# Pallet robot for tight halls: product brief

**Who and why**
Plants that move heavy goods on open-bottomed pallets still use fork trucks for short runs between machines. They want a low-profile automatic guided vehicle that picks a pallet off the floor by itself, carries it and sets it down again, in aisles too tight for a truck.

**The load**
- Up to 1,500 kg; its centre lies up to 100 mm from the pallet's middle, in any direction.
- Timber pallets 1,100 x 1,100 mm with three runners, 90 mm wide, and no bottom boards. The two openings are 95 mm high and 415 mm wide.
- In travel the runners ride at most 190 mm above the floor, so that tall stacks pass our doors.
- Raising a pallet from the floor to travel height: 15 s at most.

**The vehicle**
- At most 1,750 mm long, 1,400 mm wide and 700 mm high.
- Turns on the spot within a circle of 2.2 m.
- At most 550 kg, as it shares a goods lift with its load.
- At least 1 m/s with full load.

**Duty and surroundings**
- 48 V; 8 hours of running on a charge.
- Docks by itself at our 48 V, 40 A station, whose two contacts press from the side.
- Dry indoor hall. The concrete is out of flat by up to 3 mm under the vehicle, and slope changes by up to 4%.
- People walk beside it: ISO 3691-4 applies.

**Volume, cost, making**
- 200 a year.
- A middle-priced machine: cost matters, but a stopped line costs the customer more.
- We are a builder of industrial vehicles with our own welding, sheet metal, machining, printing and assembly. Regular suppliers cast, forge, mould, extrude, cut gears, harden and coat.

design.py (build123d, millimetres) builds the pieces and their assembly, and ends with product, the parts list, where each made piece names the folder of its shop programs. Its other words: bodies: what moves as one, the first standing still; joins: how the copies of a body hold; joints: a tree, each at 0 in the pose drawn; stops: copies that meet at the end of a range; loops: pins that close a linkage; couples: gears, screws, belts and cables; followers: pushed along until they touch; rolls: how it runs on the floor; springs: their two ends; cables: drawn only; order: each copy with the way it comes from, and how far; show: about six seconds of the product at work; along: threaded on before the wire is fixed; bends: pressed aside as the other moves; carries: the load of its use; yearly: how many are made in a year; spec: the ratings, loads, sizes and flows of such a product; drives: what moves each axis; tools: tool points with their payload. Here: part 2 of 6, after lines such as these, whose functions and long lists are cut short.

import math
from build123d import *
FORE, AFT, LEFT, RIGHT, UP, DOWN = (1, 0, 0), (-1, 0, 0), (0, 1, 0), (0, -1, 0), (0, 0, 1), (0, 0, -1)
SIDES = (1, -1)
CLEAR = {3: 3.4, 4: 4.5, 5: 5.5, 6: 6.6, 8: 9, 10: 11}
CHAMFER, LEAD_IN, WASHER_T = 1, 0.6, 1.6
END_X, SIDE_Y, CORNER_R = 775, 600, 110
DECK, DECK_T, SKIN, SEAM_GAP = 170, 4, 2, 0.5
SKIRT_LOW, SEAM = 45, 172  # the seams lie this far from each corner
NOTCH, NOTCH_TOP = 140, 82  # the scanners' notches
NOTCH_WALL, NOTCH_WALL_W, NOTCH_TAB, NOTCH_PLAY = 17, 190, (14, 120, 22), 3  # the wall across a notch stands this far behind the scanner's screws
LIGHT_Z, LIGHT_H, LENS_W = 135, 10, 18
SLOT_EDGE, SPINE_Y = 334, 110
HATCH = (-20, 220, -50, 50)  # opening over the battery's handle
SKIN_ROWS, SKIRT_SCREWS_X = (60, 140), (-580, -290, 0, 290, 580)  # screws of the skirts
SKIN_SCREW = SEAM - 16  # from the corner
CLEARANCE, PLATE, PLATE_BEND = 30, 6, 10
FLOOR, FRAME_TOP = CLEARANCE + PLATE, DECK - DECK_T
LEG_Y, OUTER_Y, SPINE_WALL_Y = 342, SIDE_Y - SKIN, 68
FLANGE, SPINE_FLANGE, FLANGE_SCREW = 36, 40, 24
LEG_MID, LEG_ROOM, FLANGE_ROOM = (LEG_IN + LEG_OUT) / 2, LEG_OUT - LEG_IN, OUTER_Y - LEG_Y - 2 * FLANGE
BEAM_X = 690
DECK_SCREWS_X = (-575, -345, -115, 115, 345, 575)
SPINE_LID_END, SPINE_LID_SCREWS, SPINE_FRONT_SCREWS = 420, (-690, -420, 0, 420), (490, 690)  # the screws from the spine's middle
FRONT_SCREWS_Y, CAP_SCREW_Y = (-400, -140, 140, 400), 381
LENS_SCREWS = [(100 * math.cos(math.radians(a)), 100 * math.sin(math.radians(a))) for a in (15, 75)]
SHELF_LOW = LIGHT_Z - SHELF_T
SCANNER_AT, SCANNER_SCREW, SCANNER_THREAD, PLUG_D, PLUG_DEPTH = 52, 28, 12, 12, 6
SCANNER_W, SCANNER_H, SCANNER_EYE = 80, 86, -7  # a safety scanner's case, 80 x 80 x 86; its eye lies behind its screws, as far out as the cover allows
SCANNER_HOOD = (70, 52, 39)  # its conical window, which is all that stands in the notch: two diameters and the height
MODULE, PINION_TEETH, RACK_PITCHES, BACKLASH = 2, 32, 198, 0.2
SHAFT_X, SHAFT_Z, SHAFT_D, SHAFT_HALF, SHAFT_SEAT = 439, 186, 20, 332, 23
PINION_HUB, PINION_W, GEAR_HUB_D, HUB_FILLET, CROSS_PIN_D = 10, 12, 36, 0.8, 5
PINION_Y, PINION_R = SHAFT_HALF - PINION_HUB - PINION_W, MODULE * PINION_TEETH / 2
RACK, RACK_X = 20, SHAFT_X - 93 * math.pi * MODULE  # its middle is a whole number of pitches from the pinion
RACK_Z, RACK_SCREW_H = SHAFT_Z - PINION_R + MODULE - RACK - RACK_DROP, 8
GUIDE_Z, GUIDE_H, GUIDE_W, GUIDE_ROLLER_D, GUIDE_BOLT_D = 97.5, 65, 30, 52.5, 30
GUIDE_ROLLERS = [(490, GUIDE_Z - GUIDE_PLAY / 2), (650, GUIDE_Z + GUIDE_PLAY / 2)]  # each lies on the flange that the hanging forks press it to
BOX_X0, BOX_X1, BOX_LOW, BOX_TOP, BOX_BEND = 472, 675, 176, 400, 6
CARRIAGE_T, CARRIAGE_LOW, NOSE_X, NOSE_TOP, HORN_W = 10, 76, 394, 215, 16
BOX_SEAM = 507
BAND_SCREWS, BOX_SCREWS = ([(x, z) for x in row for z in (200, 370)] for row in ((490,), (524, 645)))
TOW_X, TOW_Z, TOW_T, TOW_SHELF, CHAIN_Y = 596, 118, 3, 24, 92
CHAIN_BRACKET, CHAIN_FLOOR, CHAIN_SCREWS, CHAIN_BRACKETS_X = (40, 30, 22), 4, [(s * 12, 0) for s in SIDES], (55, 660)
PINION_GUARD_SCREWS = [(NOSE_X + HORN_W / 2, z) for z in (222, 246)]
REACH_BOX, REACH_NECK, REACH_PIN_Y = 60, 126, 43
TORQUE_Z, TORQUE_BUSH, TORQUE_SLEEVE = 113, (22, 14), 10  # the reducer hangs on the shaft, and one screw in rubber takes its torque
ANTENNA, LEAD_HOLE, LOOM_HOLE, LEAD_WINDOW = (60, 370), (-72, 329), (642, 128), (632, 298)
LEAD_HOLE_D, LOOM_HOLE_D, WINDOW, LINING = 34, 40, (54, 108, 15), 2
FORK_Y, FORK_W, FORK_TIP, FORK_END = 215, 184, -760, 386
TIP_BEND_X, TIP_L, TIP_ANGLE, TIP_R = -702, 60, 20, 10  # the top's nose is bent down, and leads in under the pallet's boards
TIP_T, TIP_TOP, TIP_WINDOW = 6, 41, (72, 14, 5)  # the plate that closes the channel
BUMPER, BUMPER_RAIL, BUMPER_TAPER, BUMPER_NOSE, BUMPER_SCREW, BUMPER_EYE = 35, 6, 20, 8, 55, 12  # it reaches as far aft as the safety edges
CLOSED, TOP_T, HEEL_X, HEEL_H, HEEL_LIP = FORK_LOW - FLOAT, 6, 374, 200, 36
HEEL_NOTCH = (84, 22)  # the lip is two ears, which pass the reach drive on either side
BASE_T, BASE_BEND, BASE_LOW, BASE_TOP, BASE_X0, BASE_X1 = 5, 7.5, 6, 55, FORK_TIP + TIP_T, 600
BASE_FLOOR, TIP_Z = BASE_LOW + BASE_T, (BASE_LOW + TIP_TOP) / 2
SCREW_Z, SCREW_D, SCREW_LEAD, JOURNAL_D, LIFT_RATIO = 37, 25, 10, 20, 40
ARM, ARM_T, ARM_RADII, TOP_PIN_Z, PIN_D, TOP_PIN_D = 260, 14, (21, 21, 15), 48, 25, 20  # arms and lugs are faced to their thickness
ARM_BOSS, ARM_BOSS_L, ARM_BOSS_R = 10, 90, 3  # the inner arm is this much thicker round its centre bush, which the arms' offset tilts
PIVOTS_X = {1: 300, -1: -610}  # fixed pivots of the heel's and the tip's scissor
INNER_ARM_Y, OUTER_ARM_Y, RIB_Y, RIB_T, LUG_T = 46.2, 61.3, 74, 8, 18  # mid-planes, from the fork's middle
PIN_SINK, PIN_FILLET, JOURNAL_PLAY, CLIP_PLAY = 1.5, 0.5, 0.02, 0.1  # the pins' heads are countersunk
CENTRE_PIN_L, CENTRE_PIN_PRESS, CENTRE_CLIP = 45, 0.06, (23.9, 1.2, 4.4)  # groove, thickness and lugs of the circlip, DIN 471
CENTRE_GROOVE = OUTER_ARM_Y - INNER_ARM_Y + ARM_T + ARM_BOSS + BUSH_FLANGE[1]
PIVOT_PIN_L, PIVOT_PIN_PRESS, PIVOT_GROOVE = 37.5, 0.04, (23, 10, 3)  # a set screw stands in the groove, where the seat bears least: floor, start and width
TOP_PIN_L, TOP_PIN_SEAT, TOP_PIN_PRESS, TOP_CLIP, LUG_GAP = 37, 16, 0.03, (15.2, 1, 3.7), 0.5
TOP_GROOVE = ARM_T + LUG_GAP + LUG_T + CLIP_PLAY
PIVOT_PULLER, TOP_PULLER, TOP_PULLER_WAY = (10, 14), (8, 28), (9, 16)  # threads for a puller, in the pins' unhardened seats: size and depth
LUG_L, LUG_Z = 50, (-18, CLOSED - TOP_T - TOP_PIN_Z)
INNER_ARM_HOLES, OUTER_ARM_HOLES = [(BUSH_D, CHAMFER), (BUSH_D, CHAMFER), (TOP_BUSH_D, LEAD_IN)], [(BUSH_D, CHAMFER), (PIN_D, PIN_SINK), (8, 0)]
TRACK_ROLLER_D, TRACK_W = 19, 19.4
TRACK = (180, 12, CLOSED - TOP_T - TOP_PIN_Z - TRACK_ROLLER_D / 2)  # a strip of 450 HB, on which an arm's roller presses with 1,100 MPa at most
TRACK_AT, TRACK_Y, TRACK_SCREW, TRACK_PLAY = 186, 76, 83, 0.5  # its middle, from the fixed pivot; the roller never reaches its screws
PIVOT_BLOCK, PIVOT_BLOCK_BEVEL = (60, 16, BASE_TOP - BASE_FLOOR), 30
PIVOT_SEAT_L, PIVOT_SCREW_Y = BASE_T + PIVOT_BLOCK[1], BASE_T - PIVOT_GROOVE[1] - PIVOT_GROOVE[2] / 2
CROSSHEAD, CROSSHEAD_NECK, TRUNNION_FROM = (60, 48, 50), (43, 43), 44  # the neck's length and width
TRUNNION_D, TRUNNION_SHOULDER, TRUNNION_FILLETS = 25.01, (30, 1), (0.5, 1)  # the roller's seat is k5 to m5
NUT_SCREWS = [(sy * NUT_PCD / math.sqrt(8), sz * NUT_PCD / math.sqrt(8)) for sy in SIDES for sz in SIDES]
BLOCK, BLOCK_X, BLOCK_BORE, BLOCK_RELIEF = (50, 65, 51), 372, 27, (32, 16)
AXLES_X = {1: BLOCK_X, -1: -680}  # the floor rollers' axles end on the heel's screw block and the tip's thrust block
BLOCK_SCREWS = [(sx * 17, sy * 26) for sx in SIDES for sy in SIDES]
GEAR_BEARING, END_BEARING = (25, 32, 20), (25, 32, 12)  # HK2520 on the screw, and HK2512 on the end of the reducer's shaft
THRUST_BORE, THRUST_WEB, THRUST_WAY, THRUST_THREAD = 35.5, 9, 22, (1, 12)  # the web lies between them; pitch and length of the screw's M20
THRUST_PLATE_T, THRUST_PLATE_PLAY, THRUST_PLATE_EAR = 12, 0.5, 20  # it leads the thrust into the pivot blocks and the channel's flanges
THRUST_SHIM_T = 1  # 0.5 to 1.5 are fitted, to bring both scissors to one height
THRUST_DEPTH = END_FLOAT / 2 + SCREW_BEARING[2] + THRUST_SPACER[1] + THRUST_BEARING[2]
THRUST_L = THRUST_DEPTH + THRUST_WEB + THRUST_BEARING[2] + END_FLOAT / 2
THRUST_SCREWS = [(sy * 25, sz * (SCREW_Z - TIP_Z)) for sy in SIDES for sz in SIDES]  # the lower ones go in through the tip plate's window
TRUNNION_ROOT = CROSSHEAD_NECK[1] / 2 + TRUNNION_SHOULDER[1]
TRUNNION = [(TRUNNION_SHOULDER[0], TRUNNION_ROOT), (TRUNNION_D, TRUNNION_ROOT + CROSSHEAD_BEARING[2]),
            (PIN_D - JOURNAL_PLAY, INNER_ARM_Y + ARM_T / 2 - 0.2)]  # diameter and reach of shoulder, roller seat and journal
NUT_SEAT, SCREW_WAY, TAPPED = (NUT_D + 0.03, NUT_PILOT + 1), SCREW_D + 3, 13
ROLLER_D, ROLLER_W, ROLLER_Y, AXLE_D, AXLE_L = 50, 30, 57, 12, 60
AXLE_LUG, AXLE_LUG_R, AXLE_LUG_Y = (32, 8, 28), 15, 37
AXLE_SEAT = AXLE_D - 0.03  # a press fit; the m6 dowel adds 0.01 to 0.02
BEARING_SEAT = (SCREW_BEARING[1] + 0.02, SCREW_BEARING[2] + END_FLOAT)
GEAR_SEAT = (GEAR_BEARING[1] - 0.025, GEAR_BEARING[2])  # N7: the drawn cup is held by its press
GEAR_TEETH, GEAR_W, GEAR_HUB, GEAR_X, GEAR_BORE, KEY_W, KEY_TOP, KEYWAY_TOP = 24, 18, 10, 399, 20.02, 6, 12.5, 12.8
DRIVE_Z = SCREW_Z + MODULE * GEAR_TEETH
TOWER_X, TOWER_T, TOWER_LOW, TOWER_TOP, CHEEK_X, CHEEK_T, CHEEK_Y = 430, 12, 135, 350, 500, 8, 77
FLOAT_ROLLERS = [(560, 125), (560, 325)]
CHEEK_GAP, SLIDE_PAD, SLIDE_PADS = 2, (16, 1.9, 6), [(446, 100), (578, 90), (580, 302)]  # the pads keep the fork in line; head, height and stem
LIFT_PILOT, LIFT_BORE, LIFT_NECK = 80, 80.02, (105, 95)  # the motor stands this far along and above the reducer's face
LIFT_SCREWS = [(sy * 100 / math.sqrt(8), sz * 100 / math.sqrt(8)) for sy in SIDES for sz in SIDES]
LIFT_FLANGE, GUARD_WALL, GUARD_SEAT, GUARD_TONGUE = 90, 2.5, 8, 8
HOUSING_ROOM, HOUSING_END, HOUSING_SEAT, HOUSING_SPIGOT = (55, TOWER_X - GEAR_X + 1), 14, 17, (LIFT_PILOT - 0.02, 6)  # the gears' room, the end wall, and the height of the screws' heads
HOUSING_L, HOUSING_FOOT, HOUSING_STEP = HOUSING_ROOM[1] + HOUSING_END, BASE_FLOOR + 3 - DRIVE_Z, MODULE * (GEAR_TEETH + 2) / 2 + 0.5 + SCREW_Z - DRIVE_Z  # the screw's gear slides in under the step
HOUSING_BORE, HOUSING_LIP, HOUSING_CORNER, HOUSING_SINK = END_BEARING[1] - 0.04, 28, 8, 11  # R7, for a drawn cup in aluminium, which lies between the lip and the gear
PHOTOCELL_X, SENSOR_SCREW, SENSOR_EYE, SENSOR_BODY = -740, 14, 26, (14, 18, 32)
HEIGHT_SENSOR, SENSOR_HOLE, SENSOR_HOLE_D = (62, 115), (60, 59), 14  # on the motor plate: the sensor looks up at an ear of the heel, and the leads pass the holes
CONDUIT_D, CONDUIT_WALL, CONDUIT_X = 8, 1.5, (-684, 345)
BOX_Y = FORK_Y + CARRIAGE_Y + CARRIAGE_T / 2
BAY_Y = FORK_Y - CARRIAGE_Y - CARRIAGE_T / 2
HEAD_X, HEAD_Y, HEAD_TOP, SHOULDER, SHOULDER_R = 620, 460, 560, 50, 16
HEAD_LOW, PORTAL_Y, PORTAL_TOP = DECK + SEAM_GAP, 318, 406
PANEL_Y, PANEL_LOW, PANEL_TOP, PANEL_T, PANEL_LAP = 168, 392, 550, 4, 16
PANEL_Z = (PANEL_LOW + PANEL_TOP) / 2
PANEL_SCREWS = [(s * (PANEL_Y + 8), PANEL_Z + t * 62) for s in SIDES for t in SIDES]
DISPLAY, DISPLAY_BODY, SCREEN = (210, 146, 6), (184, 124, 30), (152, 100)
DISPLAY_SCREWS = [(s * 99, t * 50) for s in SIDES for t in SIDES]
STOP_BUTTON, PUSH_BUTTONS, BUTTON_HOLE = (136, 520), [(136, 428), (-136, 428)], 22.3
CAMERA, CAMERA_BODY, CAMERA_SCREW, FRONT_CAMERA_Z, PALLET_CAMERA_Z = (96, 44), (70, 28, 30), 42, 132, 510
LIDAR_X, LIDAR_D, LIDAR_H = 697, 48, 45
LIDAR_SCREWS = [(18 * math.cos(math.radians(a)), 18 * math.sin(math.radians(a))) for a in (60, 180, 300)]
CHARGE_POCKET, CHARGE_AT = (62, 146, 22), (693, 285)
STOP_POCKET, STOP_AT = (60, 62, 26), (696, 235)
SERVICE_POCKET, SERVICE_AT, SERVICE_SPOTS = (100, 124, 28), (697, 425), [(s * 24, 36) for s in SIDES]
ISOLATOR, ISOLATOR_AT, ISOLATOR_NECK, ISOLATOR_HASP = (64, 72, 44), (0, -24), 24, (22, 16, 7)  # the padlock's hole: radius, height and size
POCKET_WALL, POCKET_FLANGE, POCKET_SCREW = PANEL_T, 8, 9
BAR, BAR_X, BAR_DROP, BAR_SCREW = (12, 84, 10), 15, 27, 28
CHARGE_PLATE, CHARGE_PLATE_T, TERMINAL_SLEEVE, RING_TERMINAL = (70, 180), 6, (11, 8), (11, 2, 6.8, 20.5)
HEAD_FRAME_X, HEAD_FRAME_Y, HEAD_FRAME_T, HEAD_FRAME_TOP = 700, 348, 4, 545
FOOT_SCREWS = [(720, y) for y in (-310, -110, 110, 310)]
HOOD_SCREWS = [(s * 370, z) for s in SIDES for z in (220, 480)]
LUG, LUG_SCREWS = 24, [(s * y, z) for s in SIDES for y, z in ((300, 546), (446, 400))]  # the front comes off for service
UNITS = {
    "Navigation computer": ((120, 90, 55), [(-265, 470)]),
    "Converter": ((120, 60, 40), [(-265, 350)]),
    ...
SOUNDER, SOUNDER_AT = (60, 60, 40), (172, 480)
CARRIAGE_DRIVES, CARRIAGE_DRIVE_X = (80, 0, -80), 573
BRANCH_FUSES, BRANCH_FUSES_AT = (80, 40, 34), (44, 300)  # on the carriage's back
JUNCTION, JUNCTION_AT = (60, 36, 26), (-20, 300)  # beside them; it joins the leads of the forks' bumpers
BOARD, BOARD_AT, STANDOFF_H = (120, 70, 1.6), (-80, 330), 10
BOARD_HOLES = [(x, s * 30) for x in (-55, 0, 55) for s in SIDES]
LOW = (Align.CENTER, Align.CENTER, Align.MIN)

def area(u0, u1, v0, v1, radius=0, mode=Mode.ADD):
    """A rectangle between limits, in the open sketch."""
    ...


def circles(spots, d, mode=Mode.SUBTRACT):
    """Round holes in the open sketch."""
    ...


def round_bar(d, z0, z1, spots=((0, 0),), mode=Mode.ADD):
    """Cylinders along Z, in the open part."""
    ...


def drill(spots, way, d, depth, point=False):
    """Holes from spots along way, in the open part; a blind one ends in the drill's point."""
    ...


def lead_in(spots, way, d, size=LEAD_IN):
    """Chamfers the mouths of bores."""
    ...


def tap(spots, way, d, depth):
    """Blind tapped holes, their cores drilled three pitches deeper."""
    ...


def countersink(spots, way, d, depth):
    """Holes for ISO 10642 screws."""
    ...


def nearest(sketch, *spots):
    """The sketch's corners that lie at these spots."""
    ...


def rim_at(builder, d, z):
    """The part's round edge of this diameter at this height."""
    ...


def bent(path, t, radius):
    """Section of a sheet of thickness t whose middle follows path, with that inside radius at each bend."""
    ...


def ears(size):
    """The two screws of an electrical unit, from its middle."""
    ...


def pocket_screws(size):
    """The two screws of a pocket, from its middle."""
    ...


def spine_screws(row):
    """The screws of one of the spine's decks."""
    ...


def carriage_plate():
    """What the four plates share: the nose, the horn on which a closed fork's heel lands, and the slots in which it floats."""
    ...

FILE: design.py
def make_outer_carriage_plate():
    with BuildPart() as plate:
        with BuildSketch(Plane.XZ):
            add(carriage_plate())
            area(BOX_X0 + 30, BOX_X1 - 30, 222, 288, 20, Mode.SUBTRACT)
            circles([(SHAFT_X, SHAFT_Z)], SHAFT_SEAT)
            circles(GUIDE_ROLLERS, GUIDE_BOLT_D + 0.2)
            circles([*BAND_SCREWS, *BOX_SCREWS], 5)
            circles(PINION_GUARD_SCREWS, 4)
        extrude(amount=CARRIAGE_T / 2, both=True)
        for s in SIDES:
            lead_in([(SHAFT_X, s * CARRIAGE_T / 2, SHAFT_Z)], (0, -s, 0), SHAFT_SEAT)
    return plate.part


def make_inner_carriage_plate():
    with BuildPart() as plate:
        with BuildSketch(Plane.XZ):
            add(carriage_plate())
            area(BOX_X0 + 30, 590, 215, 288, 20, Mode.SUBTRACT)
            with Locations(LEAD_WINDOW):
                RectangleRounded(*WINDOW, mode=Mode.SUBTRACT)
            circles([(SHAFT_X, SHAFT_Z)], SHAFT_D + 4)
            circles([LOOM_HOLE], LOOM_HOLE_D)  # the loom from the energy chain
            circles([(TOW_X + s * 10, TOW_Z) for s in SIDES], 5)
        extrude(amount=CARRIAGE_T / 2, both=True)
    return plate.part


def carriage_bulkhead():
    with BuildSketch() as outline:
        area(-BOX_Y, BOX_Y, BOX_LOW, BOX_TOP - SKIN - 0.5)
        chamfer(outline.vertices().group_by(Axis.Y)[-1], BOX_BEND)
    return outline.sketch


def make_carriage_back():
    with BuildPart() as back:
        with BuildSketch(Plane.YZ):
            add(carriage_bulkhead())
            for s in SIDES:  # the plates' noses pass here
                area(s * (BAY_Y - 0.2), s * (BAY_Y + CARRIAGE_T + 0.2), 0, NOSE_TOP, mode=Mode.SUBTRACT)
                area(s * (BOX_Y - CARRIAGE_T - 0.2), s * SIDE_Y, 0, NOSE_TOP, mode=Mode.SUBTRACT)
            circles([(-FORK_Y, SHAFT_Z + TORQUE_Z)], TORQUE_BUSH[1])
            circles([(y, z + u) for size, (y, z) in ((BRANCH_FUSES, BRANCH_FUSES_AT), (JUNCTION, JUNCTION_AT)) for u, _ in ears(size)], 4)
            circles([ANTENNA], 6)
            circles([LEAD_HOLE], LEAD_HOLE_D)  # the reach motor's leads
        extrude(amount=PLATE)
    return back.part


def make_carriage_front():
    with BuildPart() as front:
        with BuildSketch(Plane.YZ):
            add(carriage_bulkhead())
            for y in (-FORK_Y, 0, FORK_Y):
                area(y - 62, y + 62, BOX_LOW + 40, BOX_TOP - 40, 25, Mode.SUBTRACT)
        extrude(amount=-PLATE)
    return front.part


def make_carriage_shelf():
    with BuildPart() as shelf:
        with BuildSketch():
            area(BOX_X0 + PLATE - CARRIAGE_DRIVE_X, BOX_X1 - PLATE - CARRIAGE_DRIVE_X, -BAY_Y, BAY_Y)
            circles([(x, y) for y in CARRIAGE_DRIVES for x, _ in ears(UNITS["Servo drive"][0])], 4)
        extrude(amount=PLATE)
    return shelf.part


def carriage_skin(x0, x1, screws):
    """A length of the carriage's skin, about its aft edge."""
    y, top = BOX_Y + SKIN / 2, BOX_TOP - SKIN / 2
    with BuildPart() as skin:
        extrude(Plane.YZ * bent([(-y, BOX_LOW), (-y, top), (y, top), (y, BOX_LOW)], SKIN, BOX_BEND), amount=x1 - x0)
        drill([(x - x0, -BOX_Y - SKIN, z) for x, z in screws], LEFT, CLEAR[5], 2 * (BOX_Y + SKIN))
    return skin.part


def make_carriage_band():
    return carriage_skin(BOX_X0, BOX_SEAM - SEAM_GAP, BAND_SCREWS)


def make_carriage_cover():
    return carriage_skin(BOX_SEAM, BOX_X1, BOX_SCREWS)


def make_tow_bracket():
    """Draws the energy chain's moving end."""
    shelf = TOW_SHELF + TOW_T / 2
    with BuildPart() as bracket:
        extrude(Plane.YZ * bent([(-TOW_T / 2, -10), (-TOW_T / 2, shelf), (-42, shelf)], TOW_T, TOW_T), amount=20, both=True)
        drill([(s * 10, 0, 0) for s in SIDES], RIGHT, CLEAR[5], TOW_T)
        drill([(x, CHAIN_Y - BAY_Y, TOW_SHELF) for x, _ in CHAIN_SCREWS], UP, 3, TOW_T)
    return bracket.part


def make_cross_shaft():
    with BuildPart() as shaft:
        Cylinder(SHAFT_D / 2, 2 * SHAFT_HALF)
        chamfer(shaft.edges().filter_by(GeomType.CIRCLE), CHAMFER)
        drill([(SHAFT_D / 2, 0, z) for z in (PINION_Y + PINION_HUB / 2, -PINION_Y - PINION_HUB / 2, REACH_PIN_Y - FORK_Y)], AFT, CROSS_PIN_D, SHAFT_D)
    return shaft.part


def gear_outline(teeth):
    """Involute teeth of 20 degrees, one of them on +X."""
    pitch, angle = MODULE * teeth / 2, math.radians(20)
    base, tip, root = pitch * math.cos(angle), pitch + MODULE, pitch - 1.25 * MODULE

    def flank(r, k, side):
        roll = math.acos(min(base / r, 1))
        half = (math.pi * MODULE / 2 - BACKLASH) / (2 * pitch) + math.tan(angle) - angle - math.tan(roll) + roll
        turn = 2 * math.pi * k / teeth + side * half
        return r * math.cos(turn), r * math.sin(turn)

    with BuildSketch() as outline:
        with BuildLine():
            for k in range(teeth):
                Line(flank(root, k, -1), flank(base, k, -1))
                ThreePointArc(*(flank(r, k, -1) for r in (base, pitch, tip)))
                Line(flank(tip, k, -1), flank(tip, k, 1))
                ThreePointArc(*(flank(r, k, 1) for r in (tip, pitch, base)))
                Polyline(flank(base, k, 1), flank(root, k, 1), flank(root, k + 1, -1))
        make_face()
    return outline.sketch


def make_reach_pinion():
    with BuildPart() as pinion:
        extrude(Plane.XY.offset(PINION_HUB) * gear_outline(PINION_TEETH), amount=PINION_W)
        round_bar(GEAR_HUB_D, 0, PINION_HUB)
        fillet(rim_at(pinion, GEAR_HUB_D, PINION_HUB), HUB_FILLET)
        Hole(GEAR_BORE / 2)
        lead_in([(0, 0, 0)], UP, GEAR_BORE)
        lead_in([(0, 0, PINION_HUB + PINION_W)], DOWN, GEAR_BORE)
        drill([(GEAR_HUB_D / 2, 0, PINION_HUB / 2)], AFT, CROSS_PIN_D, GEAR_HUB_D)
    return pinion.part


def make_left_pinion_guard():
    """About the cross shaft, its foot on Z = 0 and its X toward the fork's tip; its skirts reach into the slot, down to the rack."""
    inside, depth = PINION_R + MODULE + 2, SHAFT_HALF - BOX_Y + 2
    screws, skirt = [(SHAFT_X - x, z - SHAFT_Z) for x, z in PINION_GUARD_SCREWS], RACK_Z + RACK + 2.5 - SHAFT_Z
    with BuildPart() as guard:
        with BuildSketch() as outline:
            Circle(inside + GUARD_WALL)
            area(-inside - GUARD_WALL, inside + GUARD_WALL, skirt, 0)
            area(15, screws[0][0] + HORN_W / 2, 0, screws[1][1] + 8, 6)
            area(-SIDE_Y, SIDE_Y, -SIDE_Y, skirt, mode=Mode.SUBTRACT)
            fillet(nearest(outline, (15, inside)), 3)
        extrude(amount=depth + GUARD_WALL)
        with BuildSketch():  # two tongues keep fingers out of the gap between carriage and rack
            area(-inside - GUARD_TONGUE, inside + GUARD_TONGUE, GUIDE_Z + GUIDE_H / 2 + 3 - SHAFT_Z, 0, 3)
        extrude(amount=LEG_Y - RACK - BOX_Y - 2)
        with BuildSketch():
            Circle(inside)
            area(-inside, inside, -SIDE_Y, 0)
        extrude(amount=depth, mode=Mode.SUBTRACT)
        with BuildSketch(Plane.XY.offset(SHAFT_HALF - BOX_Y)):  # it clears the deck
            area(-SIDE_Y, SIDE_Y, -SIDE_Y, DECK + 3 - SHAFT_Z)
        extrude(amount=depth, mode=Mode.SUBTRACT)
        with BuildSketch():  # it clears the carriage's band
            area(-SIDE_Y, 0, -SIDE_Y, SIDE_Y)
        extrude(amount=SKIN + 0.5, mode=Mode.SUBTRACT)
        drill([(x, y, 0) for x, y in screws], UP, CLEAR[4], depth + GUARD_WALL)
        drill([(x, y, GUARD_SEAT) for x, y in screws], UP, 8, depth)
    return guard.part


def make_right_pinion_guard():
    return mirror(make_left_pinion_guard(), Plane.YZ)


# ---------------------------------------------------------------- forks


def make_fork_channel():
    y, floor = (FORK_W - BASE_T) / 2, BASE_LOW + BASE_T / 2
    with BuildPart() as channel:
        extrude(Plane.YZ.offset(BASE_X0) * bent([(-y, BASE_TOP), (-y, floor), (y, floor), (y, BASE_TOP)], BASE_T, BASE_BEND), amount=BASE_X1 - BASE_X0)
        with BuildSketch(Plane.XY.offset(BASE_LOW)):
            with Locations(*[(x, s * ROLLER_Y) for x in AXLES_X.values() for s in SIDES]):
                RectangleRounded(ROLLER_D + 2, ROLLER_W + 2, 2)
            area(GEAR_X - 2, GEAR_X + GEAR_W + 4, -16, 16, 3)  # under the screw's gear
        extrude(amount=BASE_T, mode=Mode.SUBTRACT)
        with BuildSketch(Plane.XZ):  # the flanges fall away under the nose
            Polygon((BASE_X0, TIP_TOP), (BASE_X0 + (BASE_TOP - TIP_TOP) / math.tan(math.radians(TIP_ANGLE)), BASE_TOP), (BASE_X0, BASE_TOP), align=None)
        extrude(amount=FORK_W, both=True, mode=Mode.SUBTRACT)
        countersink([(BLOCK_X + dx, dy, BASE_LOW) for dx, dy in BLOCK_SCREWS], UP, 6, BASE_T)
        drill([(PHOTOCELL_X, s * SENSOR_SCREW, BASE_FLOOR) for s in SIDES], DOWN, 3, BASE_T)
        for s in SIDES:
            drill([(x, s * FORK_W / 2, SCREW_Z) for x in PIVOTS_X.values()], (0, -s, 0), PIN_D, BASE_T)
            lead_in([(x, s * FORK_W / 2, SCREW_Z) for x in PIVOTS_X.values()], (0, -s, 0), PIN_D, PIN_SINK)
            drill([(x, s * FORK_W / 2, ROLLER_D / 2) for x in AXLES_X.values()], (0, -s, 0), AXLE_D + 0.03, BASE_T)
    return channel.part


def make_fork_tip_plate():
    """It closes the channel and carries the bumper, about that window."""
    with BuildPart() as plate:
        with BuildSketch(Plane.YZ) as outline:
            Rectangle(FORK_W, TIP_TOP - BASE_LOW)
            fillet(outline.vertices().group_by(Axis.Y)[0], BASE_BEND + BASE_T)
            RectangleRounded(*TIP_WINDOW, mode=Mode.SUBTRACT)
            circles([(s * BUMPER_SCREW, 0) for s in SIDES], CLEAR[5])
        extrude(amount=TIP_T)
    return plate.part


def make_pivot_block():
    """Its face on Y = 0 lies on the channel's flange, and the bevel clears the bend."""
    length, width, height = PIVOT_BLOCK
    with BuildPart() as block:
        with BuildSketch(Plane.YZ):
            Polygon((-width, 0), (0, width * math.tan(math.radians(PIVOT_BLOCK_BEVEL))), (0, height), (-width, height), align=None)
        extrude(amount=length / 2, both=True)
        drill([(0, 0, SCREW_Z - BASE_FLOOR)], RIGHT, PIN_D, width)
        drill([(0, PIVOT_SCREW_Y, height)], DOWN, 4, BASE_TOP - SCREW_Z)
    return block.part


def make_axle_lug():
    """About the floor roller's axle; its outer face is on +Y."""
    length, t, height = AXLE_LUG
    foot = BASE_FLOOR - ROLLER_D / 2
    with BuildPart() as lug:
        with BuildSketch(Plane.XZ) as outline:
            area(-length / 2, length / 2, foot, foot + height)
            fillet(outline.vertices().group_by(Axis.Y)[-1], AXLE_LUG_R)
            circles([(0, 0)], AXLE_SEAT)
        extrude(amount=t / 2, both=True)
        lead_in([(0, t / 2, 0)], RIGHT, AXLE_SEAT)
    return lug.part


def make_conduit():
    """It guards the photocell's or the bumper's lead along the channel's flange."""
    with BuildPart() as conduit:
        round_bar(CONDUIT_D, 0, CONDUIT_X[1] - CONDUIT_X[0])
        Hole(CONDUIT_D / 2 - CONDUIT_WALL)
    return conduit.part


def make_motor_plate():
    half = CHEEK_Y - CHEEK_T / 2
    with BuildPart() as plate:
        with BuildSketch(Plane.YZ):
            area(-half, half, BASE_FLOOR - DRIVE_Z, TOWER_LOW - DRIVE_Z)
            circles([(0, 0)], LIFT_BORE)
            circles(LIFT_SCREWS, CLEAR[6])
            circles([(s * SENSOR_HOLE[0], SENSOR_HOLE[1] - DRIVE_Z) for s in SIDES], SENSOR_HOLE_D)
        extrude(amount=TOWER_T)
        lead_in([(0, 0, 0)], FORE, LIFT_BORE)
        tap([(0, s * HEIGHT_SENSOR[0], HEIGHT_SENSOR[1] + t * SENSOR_SCREW - DRIVE_Z) for s in SIDES for t in SIDES], FORE, 3, 6)
    return plate.part


def make_tower_cheek():
    foot = BASE_FLOOR + 0.2  # it stands on the start of the channel's bend
    corners = [(TOWER_X, foot), (BASE_X1 - 10, foot), (BASE_X1 - 10, TOWER_TOP), (CHEEK_X + 30, TOWER_TOP), (CHEEK_X, TOWER_LOW), (TOWER_X, TOWER_LOW)]
    with BuildPart() as cheek:
        with BuildSketch(Plane.XZ) as outline:
            Polygon(*corners, align=None)
            fillet(nearest(outline, *corners[2:5]), 15)
            circles(FLOAT_ROLLERS, 8)
            circles(SLIDE_PADS, SLIDE_PAD[2])
            area(TOWER_X + 30, CHEEK_X + 25, BASE_TOP + 8, TOWER_LOW - 30, 15, Mode.SUBTRACT)
        extrude(amount=CHEEK_T / 2, both=True)
    return cheek.part

def make_fork_plate():
    slope = math.radians(TIP_ANGLE)
    nose = Vector(-math.cos(slope), 0, -math.sin(slope))
    bend = Vector(TIP_BEND_X, 0, -TOP_T / 2)
    tip = bend + nose * TIP_L
    with BuildPart() as plate:
        extrude(Plane.XZ * bent([(tip.X, tip.Z), (bend.X, bend.Z), (FORK_END, bend.Z)], TOP_T, PLATE_BEND), amount=FORK_W / 2, both=True)
        fillet(plate.faces().sort_by(Axis(bend, nose))[-1].edges().sort_by(SortBy.LENGTH)[:2], TIP_R)
        with BuildSketch():  # closed, it passes the gear housing
            area(HEEL_X + TOP_T + 1, FORK_END, -LIFT_FLANGE / 2 - 2, LIFT_FLANGE / 2 + 2)
        extrude(amount=-TOP_T, mode=Mode.SUBTRACT)
        countersink([(x - way * TRACK_AT + t * TRACK_SCREW, s * TRACK_Y, 0) for way, x in PIVOTS_X.items() for s in SIDES for t in SIDES], DOWN, 4, TOP_T)
    return plate.part


def make_fork_heel():
    top = HEEL_H - TOP_T / 2
    with BuildPart() as heel:
        extrude(Plane.XZ * bent([(TOP_T / 2, 0), (TOP_T / 2, top), (HEEL_LIP, top)], TOP_T, PLATE_BEND), amount=FORK_W / 2, both=True)
        with BuildSketch(Plane.YZ):
            area(-HEEL_NOTCH[0] / 2, HEEL_NOTCH[0] / 2, HEEL_H - HEEL_NOTCH[1], 2 * HEEL_H, 5)
        extrude(amount=HEEL_LIP, mode=Mode.SUBTRACT)
    return heel.part


def make_fork_rib():
    """Its lower edge rests on the channel when the fork is closed, and it thins out over pivots and rollers.

    Each pocket takes a roller's track; its floor hangs the channel on the roller while the fork is off the floor."""
    top, thin, floor = CLOSED - TOP_T, TOP_PIN_Z + TOP_PIN_D / 2 + 1, TOP_PIN_Z + TRACK_ROLLER_D / 2 - TRACK_W
    start, x0, x1, half = TIP_BEND_X + TOP_T, PIVOTS_X[-1] + 36, PIVOTS_X[1] - 36, TRACK[0] / 2 + TRACK_PLAY
    with BuildPart() as rib:
        with BuildSketch(Plane.XZ):
            Polygon((start, top), (start, thin), (x0, thin), (x0 + 40, BASE_FLOOR), (x1 - 40, BASE_FLOOR), (x1, thin), (CONDUIT_X[1], thin), (CONDUIT_X[1], top), align=None)
            for way, pivot in PIVOTS_X.items():
                area(pivot - way * TRACK_AT - half, pivot - way * TRACK_AT + half, floor, 2 * top, 9, Mode.SUBTRACT)
        extrude(amount=RIB_T / 2, both=True)
    return rib.part


def make_roller_track():
    """Its back on Z = 0 lies under the fork's plate."""
    with BuildPart() as track:
        with BuildSketch():
            Rectangle(*TRACK[:2])
            circles([(s * TRACK_SCREW, 0) for s in SIDES], 4)
        extrude(amount=-TRACK[2])
    return track.part


def make_fork_lug():
    """About its pin; its outer face is on +Y."""
    with BuildPart() as lug:
        with BuildSketch(Plane.XZ):
            area(-LUG_L / 2, LUG_L / 2, *LUG_Z)
            circles([(0, 0)], TOP_PIN_SEAT)
        extrude(amount=LUG_T / 2, both=True)
        lead_in([(0, LUG_T / 2, 0)], RIGHT, TOP_PIN_SEAT)
    return lug.part


def scissor_arm(holes, boss=0):
    """An arm along X from its foot; holes gives the size and the chamfer of each of its three, which are entered from +Z, where the boss stands."""
    eyes = list(zip((0, ARM / 2, ARM), ARM_RADII))
    with BuildPart() as arm:
        with BuildSketch(Plane.XY.offset(-ARM_T / 2)):
            for x, r in eyes:
                circles([(x, 0)], 2 * r, Mode.ADD)
            for (xa, ra), (xb, rb) in zip(eyes, eyes[1:]):
                lean = math.asin((ra - rb) / (xb - xa))
                upper = [(x + r * math.sin(lean), r * math.cos(lean)) for x, r in ((xa, ra), (xb, rb))]
                Polygon(*[(x, -y) for x, y in upper], *reversed(upper), align=None)
        extrude(amount=ARM_T + boss)
        if boss:
            with BuildSketch(Plane.XZ):
                for s in SIDES:
                    area((ARM + s * ARM_BOSS_L) / 2, ARM / 2 + s * ARM, ARM_T / 2, ARM_T + boss, ARM_BOSS_R)
            extrude(amount=2 * max(ARM_RADII), both=True, mode=Mode.SUBTRACT)
        for (x, _), (d, size), face in zip(eyes, holes, (ARM_T / 2, ARM_T / 2 + boss, ARM_T / 2)):
            drill([(x, 0, face)], DOWN, d, face + ARM_T / 2)
            if size:
                lead_in([(x, 0, face)], DOWN, d, size)
    return arm.part


def make_inner_arm():
    return scissor_arm(INNER_ARM_HOLES, ARM_BOSS)


def make_outer_arm():
    return scissor_arm(OUTER_ARM_HOLES)


def sunk_pin(length, seat_length, press, groove_d, groove_from, groove_w, puller=None):
    """A pin along Z from its countersunk head: the seat that is pressed in, then the journal."""
    with BuildPart() as pin:
        Cone(PIN_D / 2 + PIN_SINK, PIN_D / 2, PIN_SINK, align=LOW)
        round_bar(PIN_D + press, 0, seat_length)
        round_bar(PIN_D - JOURNAL_PLAY, seat_length, length)
        chamfer(pin.edges().group_by(Axis.Z)[-1], CHAMFER)
        with BuildSketch(Plane.XZ):
            area(groove_d / 2, PIN_D, groove_from, groove_from + groove_w)
        revolve(axis=Axis.Z, mode=Mode.SUBTRACT)
        if puller:
            tap([(0, 0, 0)], UP, *puller)
    return pin.part


def make_centre_pin():
    return sunk_pin(CENTRE_PIN_L, ARM_T, CENTRE_PIN_PRESS, CENTRE_CLIP[0], CENTRE_GROOVE, CENTRE_CLIP[1] + CLIP_PLAY)


def make_pivot_pin():
    return sunk_pin(PIVOT_PIN_L, PIVOT_SEAT_L, PIVOT_PIN_PRESS, *PIVOT_GROOVE, PIVOT_PULLER)


def make_top_pin():
    """Along Z from its outer end; its shoulder stops on the lug, and a circlip behind the lug keeps it there."""
    shoulder = ARM_T + LUG_GAP
    with BuildPart() as pin:
        round_bar(TOP_PIN_D - JOURNAL_PLAY, 0, shoulder)
        round_bar(TOP_PIN_SEAT + TOP_PIN_PRESS, shoulder, TOP_PIN_L)
        fillet(rim_at(pin, TOP_PIN_SEAT + TOP_PIN_PRESS, shoulder), PIN_FILLET)
        chamfer(pin.edges().group_by(Axis.Z)[-1], CHAMFER)
        with BuildSketch(Plane.XZ):
            area(TOP_CLIP[0] / 2, TOP_PIN_D, TOP_GROOVE, TOP_GROOVE + TOP_CLIP[1] + CLIP_PLAY)
        revolve(axis=Axis.Z, mode=Mode.SUBTRACT)
        drill([(0, 0, 0)], UP, *TOP_PULLER_WAY, point=True)
        tap([(0, 0, 0)], UP, *TOP_PULLER)
    return pin.part


def make_crosshead():
    """About its trunnions; the ball nut's flange pushes on its -X face, and the rollers stand beside its neck."""
    length, width, height = CROSSHEAD
    front, roots = length - TRUNNION_FROM, (CROSSHEAD_NECK[1] / 2, TRUNNION_ROOT)

    def rims(d, y):
        return head.edges().filter_by(GeomType.CIRCLE).filter_by(lambda e: abs(2 * e.radius - d) + abs(abs(e.arc_center.Y) - y) < 0.01)

    with BuildPart() as head:
        with BuildSketch():
            area(-TRUNNION_FROM, front - CROSSHEAD_NECK[0], -width / 2, width / 2)
            area(-TRUNNION_FROM, front, -roots[0], roots[0])
        extrude(amount=height / 2, both=True)
        for d, reach in TRUNNION:
            Cylinder(d / 2, 2 * reach, rotation=(90, 0, 0))
        for (d, _), root, radius in zip(TRUNNION, roots, TRUNNION_FILLETS):
            fillet(rims(d, root), radius)
        chamfer(rims(*TRUNNION[2]), LEAD_IN)
        drill([(-TRUNNION_FROM, 0, 0)], FORE, *NUT_SEAT)
        lead_in([(-TRUNNION_FROM, 0, 0)], FORE, NUT_SEAT[0])
        drill([(-TRUNNION_FROM, 0, 0)], FORE, SCREW_WAY, length)
        tap([(-TRUNNION_FROM, y, z) for y, z in NUT_SCREWS], FORE, 6, TAPPED)
    return head.part


def make_screw_block():
    """About the screw's axis; the ball bearing lies on -X, and the needle bearing that takes the gear's side load on +X."""
    length, width, height = BLOCK
    foot = BASE_FLOOR - SCREW_Z
    with BuildPart() as block:
        with Locations((0, 0, foot)):
            Box(length, width, height, align=LOW)
        drill([(-length / 2, 0, 0)], FORE, BLOCK_BORE, length)
        drill([(-length / 2, 0, 0)], FORE, *BLOCK_RELIEF)
        for s, seat in ((-1, BEARING_SEAT), (1, GEAR_SEAT)):
            drill([(s * length / 2, 0, 0)], (-s, 0, 0), *seat)
            lead_in([(s * length / 2, 0, 0)], (-s, 0, 0), seat[0])
        tap([(x, y, foot) for x, y in BLOCK_SCREWS], UP, 6, TAPPED)
    return block.part


def make_thrust_block():
    """About the screw's axis, its face on Z = 0: the ball bearing's seat, then a thrust bearing on either side of a web."""
    (_, width, height), foot = BLOCK, BASE_FLOOR - SCREW_Z
    with BuildPart() as block:
        with BuildSketch():
            area(-width / 2, width / 2, foot, foot + height)
            circles([(0, 0)], THRUST_WAY)
            circles(THRUST_SCREWS, CLEAR[8])
        extrude(amount=THRUST_L)
        drill([(0, 0, 0)], UP, *BEARING_SEAT)
        drill([(0, 0, 0)], UP, THRUST_BORE, THRUST_DEPTH)
        drill([(0, 0, THRUST_DEPTH + THRUST_WEB)], UP, THRUST_BORE, THRUST_L)
        lead_in([(0, 0, 0)], UP, BEARING_SEAT[0])
        lead_in([(0, 0, BEARING_SEAT[1])], UP, THRUST_BORE)
        lead_in([(0, 0, THRUST_L)], DOWN, THRUST_BORE)
    return block.part


def screw_notch(way):
    """The ball screw's way up (1) or down (-1) out of a plate, in the open sketch."""
    circles([(0, 0)], SCREW_WAY)
    area(-SCREW_WAY / 2, SCREW_WAY / 2, 0, way * BLOCK[2], mode=Mode.SUBTRACT)


def make_thrust_plate():
    """About the screw's axis; its face on Z = 0 is welded to the tip's pivot blocks, and the fork's ribs close over its ears."""
    half, foot, ear = FORK_W / 2 - BASE_T - THRUST_PLATE_PLAY, BASE_FLOOR - SCREW_Z, BASE_TOP - SCREW_Z
    side = [(half, foot), (half, ear), (half - THRUST_PLATE_EAR, ear), (BLOCK[1] / 2, foot + BLOCK[2])]
    with BuildPart() as plate:
        with BuildSketch() as outline:
            Polygon(*side, *[(-x, y) for x, y in reversed(side)], align=None)
            fillet(outline.vertices().group_by(Axis.Y)[0], BASE_BEND)
            screw_notch(1)
            circles(THRUST_SCREWS, 8)
        extrude(amount=THRUST_PLATE_T)
    return plate.part


def make_thrust_shim():
    """About the screw's axis; it slides down between thrust plate and block."""
    (_, width, height), foot = BLOCK, BASE_FLOOR - SCREW_Z
    with BuildPart() as shim:
        with BuildSketch():
            area(-width / 2, width / 2, foot, foot + height)
            screw_notch(-1)
            circles(THRUST_SCREWS, CLEAR[8])
        extrude(amount=THRUST_SHIM_T)
    return shim.part


def make_lift_gear():
    with BuildPart() as gear:
        extrude(gear_outline(GEAR_TEETH), amount=GEAR_W)
        round_bar(GEAR_HUB_D, GEAR_W, GEAR_W + GEAR_HUB)
        fillet(rim_at(gear, GEAR_HUB_D, GEAR_W), HUB_FILLET)
        with BuildSketch():
            Circle(GEAR_BORE / 2)
            area(0, KEYWAY_TOP, -KEY_W / 2, KEY_W / 2)  # keyway, DIN 6885
        extrude(amount=GEAR_W + GEAR_HUB, mode=Mode.SUBTRACT)
        lead_in([(0, 0, 0)], UP, GEAR_BORE)
        lead_in([(0, 0, GEAR_W + GEAR_HUB)], DOWN, GEAR_BORE)
        drill([(GEAR_HUB_D / 2, 0, GEAR_W + GEAR_HUB / 2)], AFT, 5, GEAR_HUB_D / 2 - KEY_TOP)
    return gear.part


def make_gear_housing():
    """About the reducer's shaft, its back on Z = 0. It centres in the motor plate, bears the shaft's end and covers both gears; it is open below."""
    half, (room_w, room_l), (spigot_d, spigot_l) = LIFT_FLANGE / 2, HOUSING_ROOM, HOUSING_SPIGOT
    with BuildPart() as housing:
        with BuildSketch() as outline:
            Rectangle(LIFT_FLANGE, LIFT_FLANGE)
            area(-BLOCK[1] / 2, BLOCK[1] / 2, HOUSING_FOOT, 0)  # the skirts pass between the axle lugs
            fillet(nearest(outline, *[(s * BLOCK[1] / 2, -half) for s in SIDES]), HOUSING_CORNER)
        extrude(amount=room_l)
        with BuildSketch(Plane.XY.offset(room_l)):
            area(-half, half, HOUSING_STEP, half)
        extrude(amount=HOUSING_END)
        round_bar(spigot_d, -spigot_l, 0)
        chamfer(rim_at(housing, spigot_d, -spigot_l), LEAD_IN)
        with BuildSketch(Plane.XY.offset(room_l)):
            Circle(room_w / 2)
            area(-room_w / 2, room_w / 2, HOUSING_FOOT, 0)
        extrude(amount=-room_l - spigot_l, mode=Mode.SUBTRACT)
        drill([(0, 0, room_l)], UP, HOUSING_LIP, HOUSING_END)
        drill([(0, 0, room_l)], UP, HOUSING_BORE, END_BEARING[2])
        lead_in([(0, 0, room_l)], UP, HOUSING_BORE)
        drill([(x, y, 0) for x, y in LIFT_SCREWS], UP, CLEAR[6], HOUSING_L)
        drill([(x, y, HOUSING_SEAT) for x, y in LIFT_SCREWS], UP, HOUSING_SINK, HOUSING_L)
    return housing.part


# ---------------------------------------------------------------- covers


def make_left_deck():
    with BuildPart() as deck:
        with BuildSketch() as outline:
            area(-END_X, END_X, SLOT_EDGE - LEG_MID, SIDE_Y - LEG_MID)
            fillet(outline.vertices().group_by(Axis.Y)[-1], CORNER_R)
            area(HEAD_X + 1, END_X, -LEG_MID, HEAD_Y - 1 - LEG_MID, mode=Mode.SUBTRACT)  # open under the head
            fillet(nearest(outline, (-END_X, SLOT_EDGE - LEG_MID)), 5)
        extrude(amount=-DECK_T)
        countersink([(x, y - LEG_MID, 0) for x in DECK_SCREWS_X for y in (LEG_Y + FLANGE_SCREW, OUTER_Y - FLANGE_SCREW)], DOWN, 5, DECK_T)
    return deck.part


def make_right_deck():
    return mirror(make_left_deck(), Plane.XZ)


def make_spine_deck():
    """The battery's lid; it lifts off with the carriage at home."""
    with BuildPart() as deck:
        with BuildSketch() as outline:
            area(-END_X, SPINE_LID_END, -SPINE_Y, SPINE_Y)
            fillet(outline.vertices().group_by(Axis.X)[0], 20)
            area(*HATCH, 8, Mode.SUBTRACT)
        extrude(amount=-DECK_T)
        countersink([(x, y, 0) for x, y in spine_screws(SPINE_LID_SCREWS)], DOWN, 5, DECK_T)
    return deck.part


def make_spine_front_deck():
    with BuildPart() as deck:
        with BuildSketch():
            area(SPINE_LID_END + SEAM_GAP, BEAM_X, -SPINE_Y, SPINE_Y)
        extrude(amount=-DECK_T)
        countersink([(x, y, 0) for x, y in spine_screws(SPINE_FRONT_SCREWS)], DOWN, 5, DECK_T)
    return deck.part


def make_side_skirt():
    half = END_X - SEAM - SEAM_GAP
    with BuildPart() as skirt:
        with BuildSketch(Plane.XZ):
            area(-half, half, SKIRT_LOW, FRAME_TOP - SEAM_GAP)
            circles([(x, z) for x in SKIRT_SCREWS_X for z in SKIN_ROWS], CLEAR[5])
        extrude(amount=SKIN / 2, both=True)
    return skirt.part


def make_end_cap():
    with BuildPart() as cap:
        with BuildSketch(Plane.YZ):
            area(SLOT_EDGE - CAP_SCREW_Y, SIDE_Y - SEAM - SEAM_GAP - CAP_SCREW_Y, SKIRT_LOW, FRAME_TOP - SEAM_GAP)
            circles([(0, z) for z in SKIN_ROWS], CLEAR[5])
        extrude(amount=SKIN / 2, both=True)
    return cap.part


def make_corner_cover():
    """About the centre of its curve; one piece serves all four corners."""
    middle, end = CORNER_R - SKIN / 2, CORNER_R - SEAM + SEAM_GAP
    with BuildPart() as cover:
        extrude(Plane.XY.offset(SKIRT_LOW) * bent([(middle, end), (middle, middle), (end, middle)], SKIN, CORNER_R - SKIN), amount=FRAME_TOP - SEAM_GAP - SKIRT_LOW)
        for start, z0, z1 in ((CORNER_R - NOTCH, SKIRT_LOW, NOTCH_TOP), (-3, LIGHT_Z - 0.4, LIGHT_Z + LIGHT_H + 0.4)):  # scanner notch and light slot
            with BuildSketch(Plane.XY.offset(z0)):
                area(start, SIDE_Y, start, SIDE_Y)
            extrude(amount=z1 - z0, mode=Mode.SUBTRACT)
        drill([(CORNER_R, CORNER_R - SKIN_SCREW, z) for z in SKIN_ROWS], AFT, CLEAR[5], SKIN)
        drill([(CORNER_R - SKIN_SCREW, CORNER_R, z) for z in SKIN_ROWS], RIGHT, CLEAR[5], SKIN)
    return cover.part


def make_notch_wall():
    """Its two wings close a notch on either side of the scanner, whose screws clamp its tab under the shelf; about those screws, with X outward."""
    x, low, neck = -NOTCH_WALL - SKIN / 2, SKIRT_LOW + PLATE - SHELF_LOW, -5 * SKIN
    (reach, width, corner), (root_d, end_d, hood) = NOTCH_TAB, SCANNER_HOOD
    step, end = hood - SCANNER_H - SKIN - NOTCH_PLAY, -SCANNER_H - SKIN
    window = [(end_d / 2 + 1, end), (root_d / 2 + 1, step), (SCANNER_W / 2 + NOTCH_PLAY, step), (SCANNER_W / 2 + NOTCH_PLAY, 0)]
    with BuildPart() as wall:
        extrude(Plane.XZ * bent([(x, low), (x, -SKIN / 2), (reach, -SKIN / 2)], SKIN, SKIN), amount=width / 2, both=True)
        chamfer(wall.edges().filter_by(Axis.Z).group_by(Axis.X)[-1], corner)
        with BuildSketch(Plane.YZ.offset(x)):
            area(-NOTCH_WALL_W / 2, NOTCH_WALL_W / 2, low, neck)
        extrude(amount=SKIN / 2, both=True)
        with BuildSketch(Plane.YZ.offset(2 * SKIN - NOTCH_WALL)):
            Polygon(*window, *[(-y, z) for y, z in reversed(window)], align=None)
        extrude(amount=-3 * SKIN, mode=Mode.SUBTRACT)
        drill([(0, s * SCANNER_SCREW, 0) for s in SIDES], DOWN, CLEAR[4], SKIN)
        drill([(0, 0, 0)], DOWN, PLUG_D, SKIN)
    return wall.part


def corner_arc(outer, inner):
    with BuildSketch() as arc:
        Circle(outer)
        Circle(inner, mode=Mode.SUBTRACT)
        area(0, outer + 1, 0, outer + 1, mode=Mode.INTERSECT)
    return arc.sketch


def make_light_lens():
    with BuildPart() as lens:
        with BuildSketch():
            add(corner_arc(CORNER_R, CORNER_R - LENS_W))
            circles(LENS_SCREWS, CLEAR[4])
        extrude(amount=LIGHT_H)
    return lens.part


# ---------------------------------------------------------------- head


def head_corners(inset):
    """The head's outline across the robot, this far inside its skin."""
    y, top, slant = HEAD_Y - inset, HEAD_TOP - inset, SHOULDER - inset * (2 - math.sqrt(2))
    return [(y, HEAD_LOW), (y, top - slant), (y - slant, top), (slant - y, top), (-y, top - slant), (-y, HEAD_LOW)]


def head_outline():
    with BuildSketch() as outline:
        Polygon(*head_corners(0), align=None)
        fillet(nearest(outline, *head_corners(0)[1:5]), SHOULDER_R + SKIN)
    return outline.sketch


def make_head_wrap():
    """About the head's back face."""
    with BuildPart() as wrap:
        extrude(Plane.YZ.offset(SKIN) * bent(head_corners(SKIN / 2), SKIN, SHOULDER_R), amount=END_X - HEAD_X - 2 * SKIN)
        for y, size, (x, z) in ((-HEAD_Y + SKIN, CHARGE_POCKET, CHARGE_AT), (HEAD_Y, STOP_POCKET, STOP_AT), (HEAD_Y, SERVICE_POCKET, SERVICE_AT)):
            with BuildSketch(Plane.XZ.offset(-y)):
                with Locations((x - HEAD_X, z)):
                    RectangleRounded(*size[:2], 3)
                    circles(pocket_screws(size), CLEAR[4 if y < 0 else 3], Mode.ADD)
            extrude(amount=SKIN, mode=Mode.SUBTRACT)
        drill([(LIDAR_X - HEAD_X + x, y, HEAD_TOP) for x, y in LIDAR_SCREWS], DOWN, CLEAR[3], SKIN)
        drill([(LIDAR_X - HEAD_X, 0, HEAD_TOP)], DOWN, PLUG_D + 4, SKIN)
    return wrap.part


def make_head_front():
    half = SIDE_Y - SEAM - SEAM_GAP
    with BuildPart() as front:
        with BuildSketch(Plane.YZ):
            add(head_outline())
            area(-half, half, SKIRT_LOW, HEAD_LOW)
            area(-PANEL_Y, PANEL_Y, PANEL_LOW, PANEL_TOP, 4, Mode.SUBTRACT)
            with Locations((0, FRONT_CAMERA_Z)):
                RectangleRounded(CAMERA[0] + 1, CAMERA[1] + 1, 3, mode=Mode.SUBTRACT)
            circles(PANEL_SCREWS, CLEAR[4])
            circles([*((y, z) for y in FRONT_SCREWS_Y for z in SKIN_ROWS), *LUG_SCREWS], CLEAR[5])
        extrude(amount=-SKIN)
    return front.part


def make_hood_lug():
    with BuildPart() as lug:
        with BuildSketch(Plane.YZ):
            RectangleRounded(LUG, LUG, 3)
            circles([(0, 0)], 5)
        extrude(amount=-PLATE)
    return lug.part


def make_head_back():
    with BuildPart() as back:
        with BuildSketch(Plane.YZ):
            add(head_outline())
            area(-PORTAL_Y, PORTAL_Y, 0, PORTAL_TOP, 10, Mode.SUBTRACT)  # the carriage runs in here
            with Locations((0, PALLET_CAMERA_Z)):
                RectangleRounded(CAMERA_BODY[0] + 1, CAMERA_BODY[1] + 1, 3, mode=Mode.SUBTRACT)
            circles([(s * CAMERA_SCREW, PALLET_CAMERA_Z) for s in SIDES], CLEAR[3])
            circles(HOOD_SCREWS, CLEAR[4])
            with Locations(SOUNDER_AT):  # sound slots
                with GridLocations(0, 9, 1, 5):
                    SlotOverall(44, 4, mode=Mode.SUBTRACT)
        extrude(amount=SKIN)
    return back.part


def make_head_frame():
    """About the face that carries the electrics."""
    t, foot = HEAD_FRAME_T, FRAME_TOP + HEAD_FRAME_T / 2
    back, wing, low = HEAD_X + SKIN + t / 2 - HEAD_FRAME_X, HEAD_FRAME_Y - t / 2, FRAME_TOP + 12
    path = [(back, -wing - 38), (back, -wing), (-t / 2, -wing), (-t / 2, wing), (back, wing), (back, wing + 38)]
    with BuildPart() as frame:
        extrude(Plane.XY.offset(low) * bent(path, t, t), amount=HEAD_FRAME_TOP - low)
        extrude(Plane.XZ * bent([(-t / 2, low), (-t / 2, foot), (32, foot)], t, t), amount=HEAD_FRAME_Y - 20, both=True)
        with BuildSketch(Plane.YZ):
            area(-150, 150, 400, HEAD_FRAME_TOP - 25, 20)  # leads of lidar, camera and panel
            for size, places in UNITS.values():
                circles([(y + u, z) for y, z in places for u, _ in ears(size)], 4, Mode.ADD)
            circles([(SOUNDER_AT[0], SOUNDER_AT[1] + u) for u, _ in ears(SOUNDER)], 4, Mode.ADD)
            circles([(BOARD_AT[0] + u, BOARD_AT[1] + v) for u, v in BOARD_HOLES], 3, Mode.ADD)
        extrude(amount=-t, mode=Mode.SUBTRACT)
        drill([(x - HEAD_FRAME_X, y, FRAME_TOP) for x, y in FOOT_SCREWS], UP, CLEAR[6], t)
        drill([(back - t / 2, y, z) for y, z in HOOD_SCREWS], FORE, 4, t)
    return frame.part


def make_control_panel():
    with BuildPart() as panel:
        with BuildSketch(Plane.YZ):
            area(-PANEL_Y - PANEL_LAP, PANEL_Y + PANEL_LAP, PANEL_LOW - PANEL_Z - 6, PANEL_TOP - PANEL_Z + 4, 4)
            RectangleRounded(DISPLAY_BODY[0] + 1, DISPLAY_BODY[1] + 1, 2, mode=Mode.SUBTRACT)
            circles(DISPLAY_SCREWS, CLEAR[3])
            circles([(y, z - PANEL_Z) for y, z in (STOP_BUTTON, *PUSH_BUTTONS)], BUTTON_HOLE)
            circles([(y, z - PANEL_Z) for y, z in PANEL_SCREWS], 4)
        extrude(amount=-PANEL_T)
    return panel.part


def pocket_outline(size):
    """The back of a pocket, with the ears of its two screws."""
    width, height, _ = size
    with BuildSketch() as outline:
        RectangleRounded(width + 2 * POCKET_WALL, height + 2 * POCKET_WALL, 3 + POCKET_WALL)
        RectangleRounded(20, height + 2 * POCKET_SCREW + 12, 5)
    return outline.sketch


def pocket(size, holes):
    """A recess behind the head's skin, its mouth on Z = 0, with holes for switches in its floor; its ears take heat-set inserts."""
    width, height, depth = size
    with BuildPart() as cup:
        extrude(pocket_outline(size), amount=-depth - POCKET_WALL)
        with BuildSketch():
            RectangleRounded(width, height, 3)
        extrude(amount=-depth, mode=Mode.SUBTRACT)
        drill([(x, y, 0) for x, y in pocket_screws(size)], DOWN, 4, POCKET_FLANGE)
        for (x, y), d in holes:
            drill([(x, y, -depth)], DOWN, d, POCKET_WALL)
    return cup.part


def make_charge_pocket():
    """Only its walls; two screws go through them and hold the charge plate, which is its floor."""
    with BuildPart() as frame:
        extrude(pocket_outline(CHARGE_POCKET), amount=-CHARGE_POCKET[2])
        with BuildSketch():
            RectangleRounded(*CHARGE_POCKET[:2], 3)
            circles(pocket_screws(CHARGE_POCKET), CLEAR[4], Mode.ADD)
        extrude(amount=-CHARGE_POCKET[2], mode=Mode.SUBTRACT)
    return frame.part


def make_charge_plate():
    """The terminals' sleeves pass through it, so that it carries no contact pressure."""
    with BuildPart() as plate:
        with BuildSketch():
            Rectangle(*CHARGE_PLATE)
            circles(pocket_screws(CHARGE_POCKET), CLEAR[4])
            circles([(s * BAR_X, t * BAR_SCREW - BAR_DROP) for s in SIDES for t in SIDES], CLEAR[5])
            circles([(s * BAR_X, -BAR_DROP) for s in SIDES], TERMINAL_SLEEVE[0] + 0.5)
        extrude(amount=-CHARGE_PLATE_T)
    return plate.part


def make_stop_pocket():
    return pocket(STOP_POCKET, [((0, 0), BUTTON_HOLE)])


def make_service_pocket():
    return pocket(SERVICE_POCKET, [(ISOLATOR_AT, ISOLATOR_NECK + 0.5), *((spot, BUTTON_HOLE) for spot in SERVICE_SPOTS)])


def make_contact_bar():
    with BuildPart() as bar:
        Box(*BAR, align=LOW)
        drill([(0, s * BAR_SCREW, 0) for s in SIDES], UP, 5, BAR[2])
        drill([(0, 0, 0)], UP, 6, BAR[2])  # the terminal's screw
    return bar.part


def make_lamp_board():
    with BuildPart() as board:
        with BuildSketch():
            RectangleRounded(*BOARD[:2], 3)
            circles(BOARD_HOLES, 3.2)
        extrude(amount=BOARD[2])
    return board.part

# ---------------------------------------------------------------- bought: fasteners, bushes and bearings


def hex_socket(z, across, depth):
    with BuildSketch(Plane.XY.offset(z)) as socket:
        RegularPolygon(across / 2, 6, major_radius=False)
    extrude(socket.sketch, amount=-depth, mode=Mode.SUBTRACT)


def make_cap_screw(d, length):
    """ISO 4762."""
    head, key = {3: (5.5, 2.5), 4: (7, 3), 5: (8.5, 4), 6: (10, 5), 8: (13, 6), 10: (16, 8)}[d]
    with BuildPart() as screw:
        round_bar(head, 0, d)
        round_bar(d, -length, 0)
        chamfer(screw.edges().group_by(Axis.Z)[0], 0.1 * d)
        hex_socket(d, key, 0.55 * d)
    return screw.part


def make_button_screw(d, length):
    """ISO 7380."""
    with BuildPart() as screw:
        with BuildSketch(Plane.XZ):
            with BuildLine():
                Polyline((0.4 * d, 0.55 * d), (0, 0.55 * d), (0, -length), (0.4 * d, -length), (d / 2, 0.1 * d - length), (d / 2, 0), (0.95 * d, 0), (0.95 * d, 0.08 * d))
                RadiusArc((0.95 * d, 0.08 * d), (0.4 * d, 0.55 * d), -1.2 * d)
            make_face()
        revolve(axis=Axis.Z)
        hex_socket(0.55 * d, {3: 2, 4: 2.5, 5: 3}[d], 0.33 * d)
    return screw.part
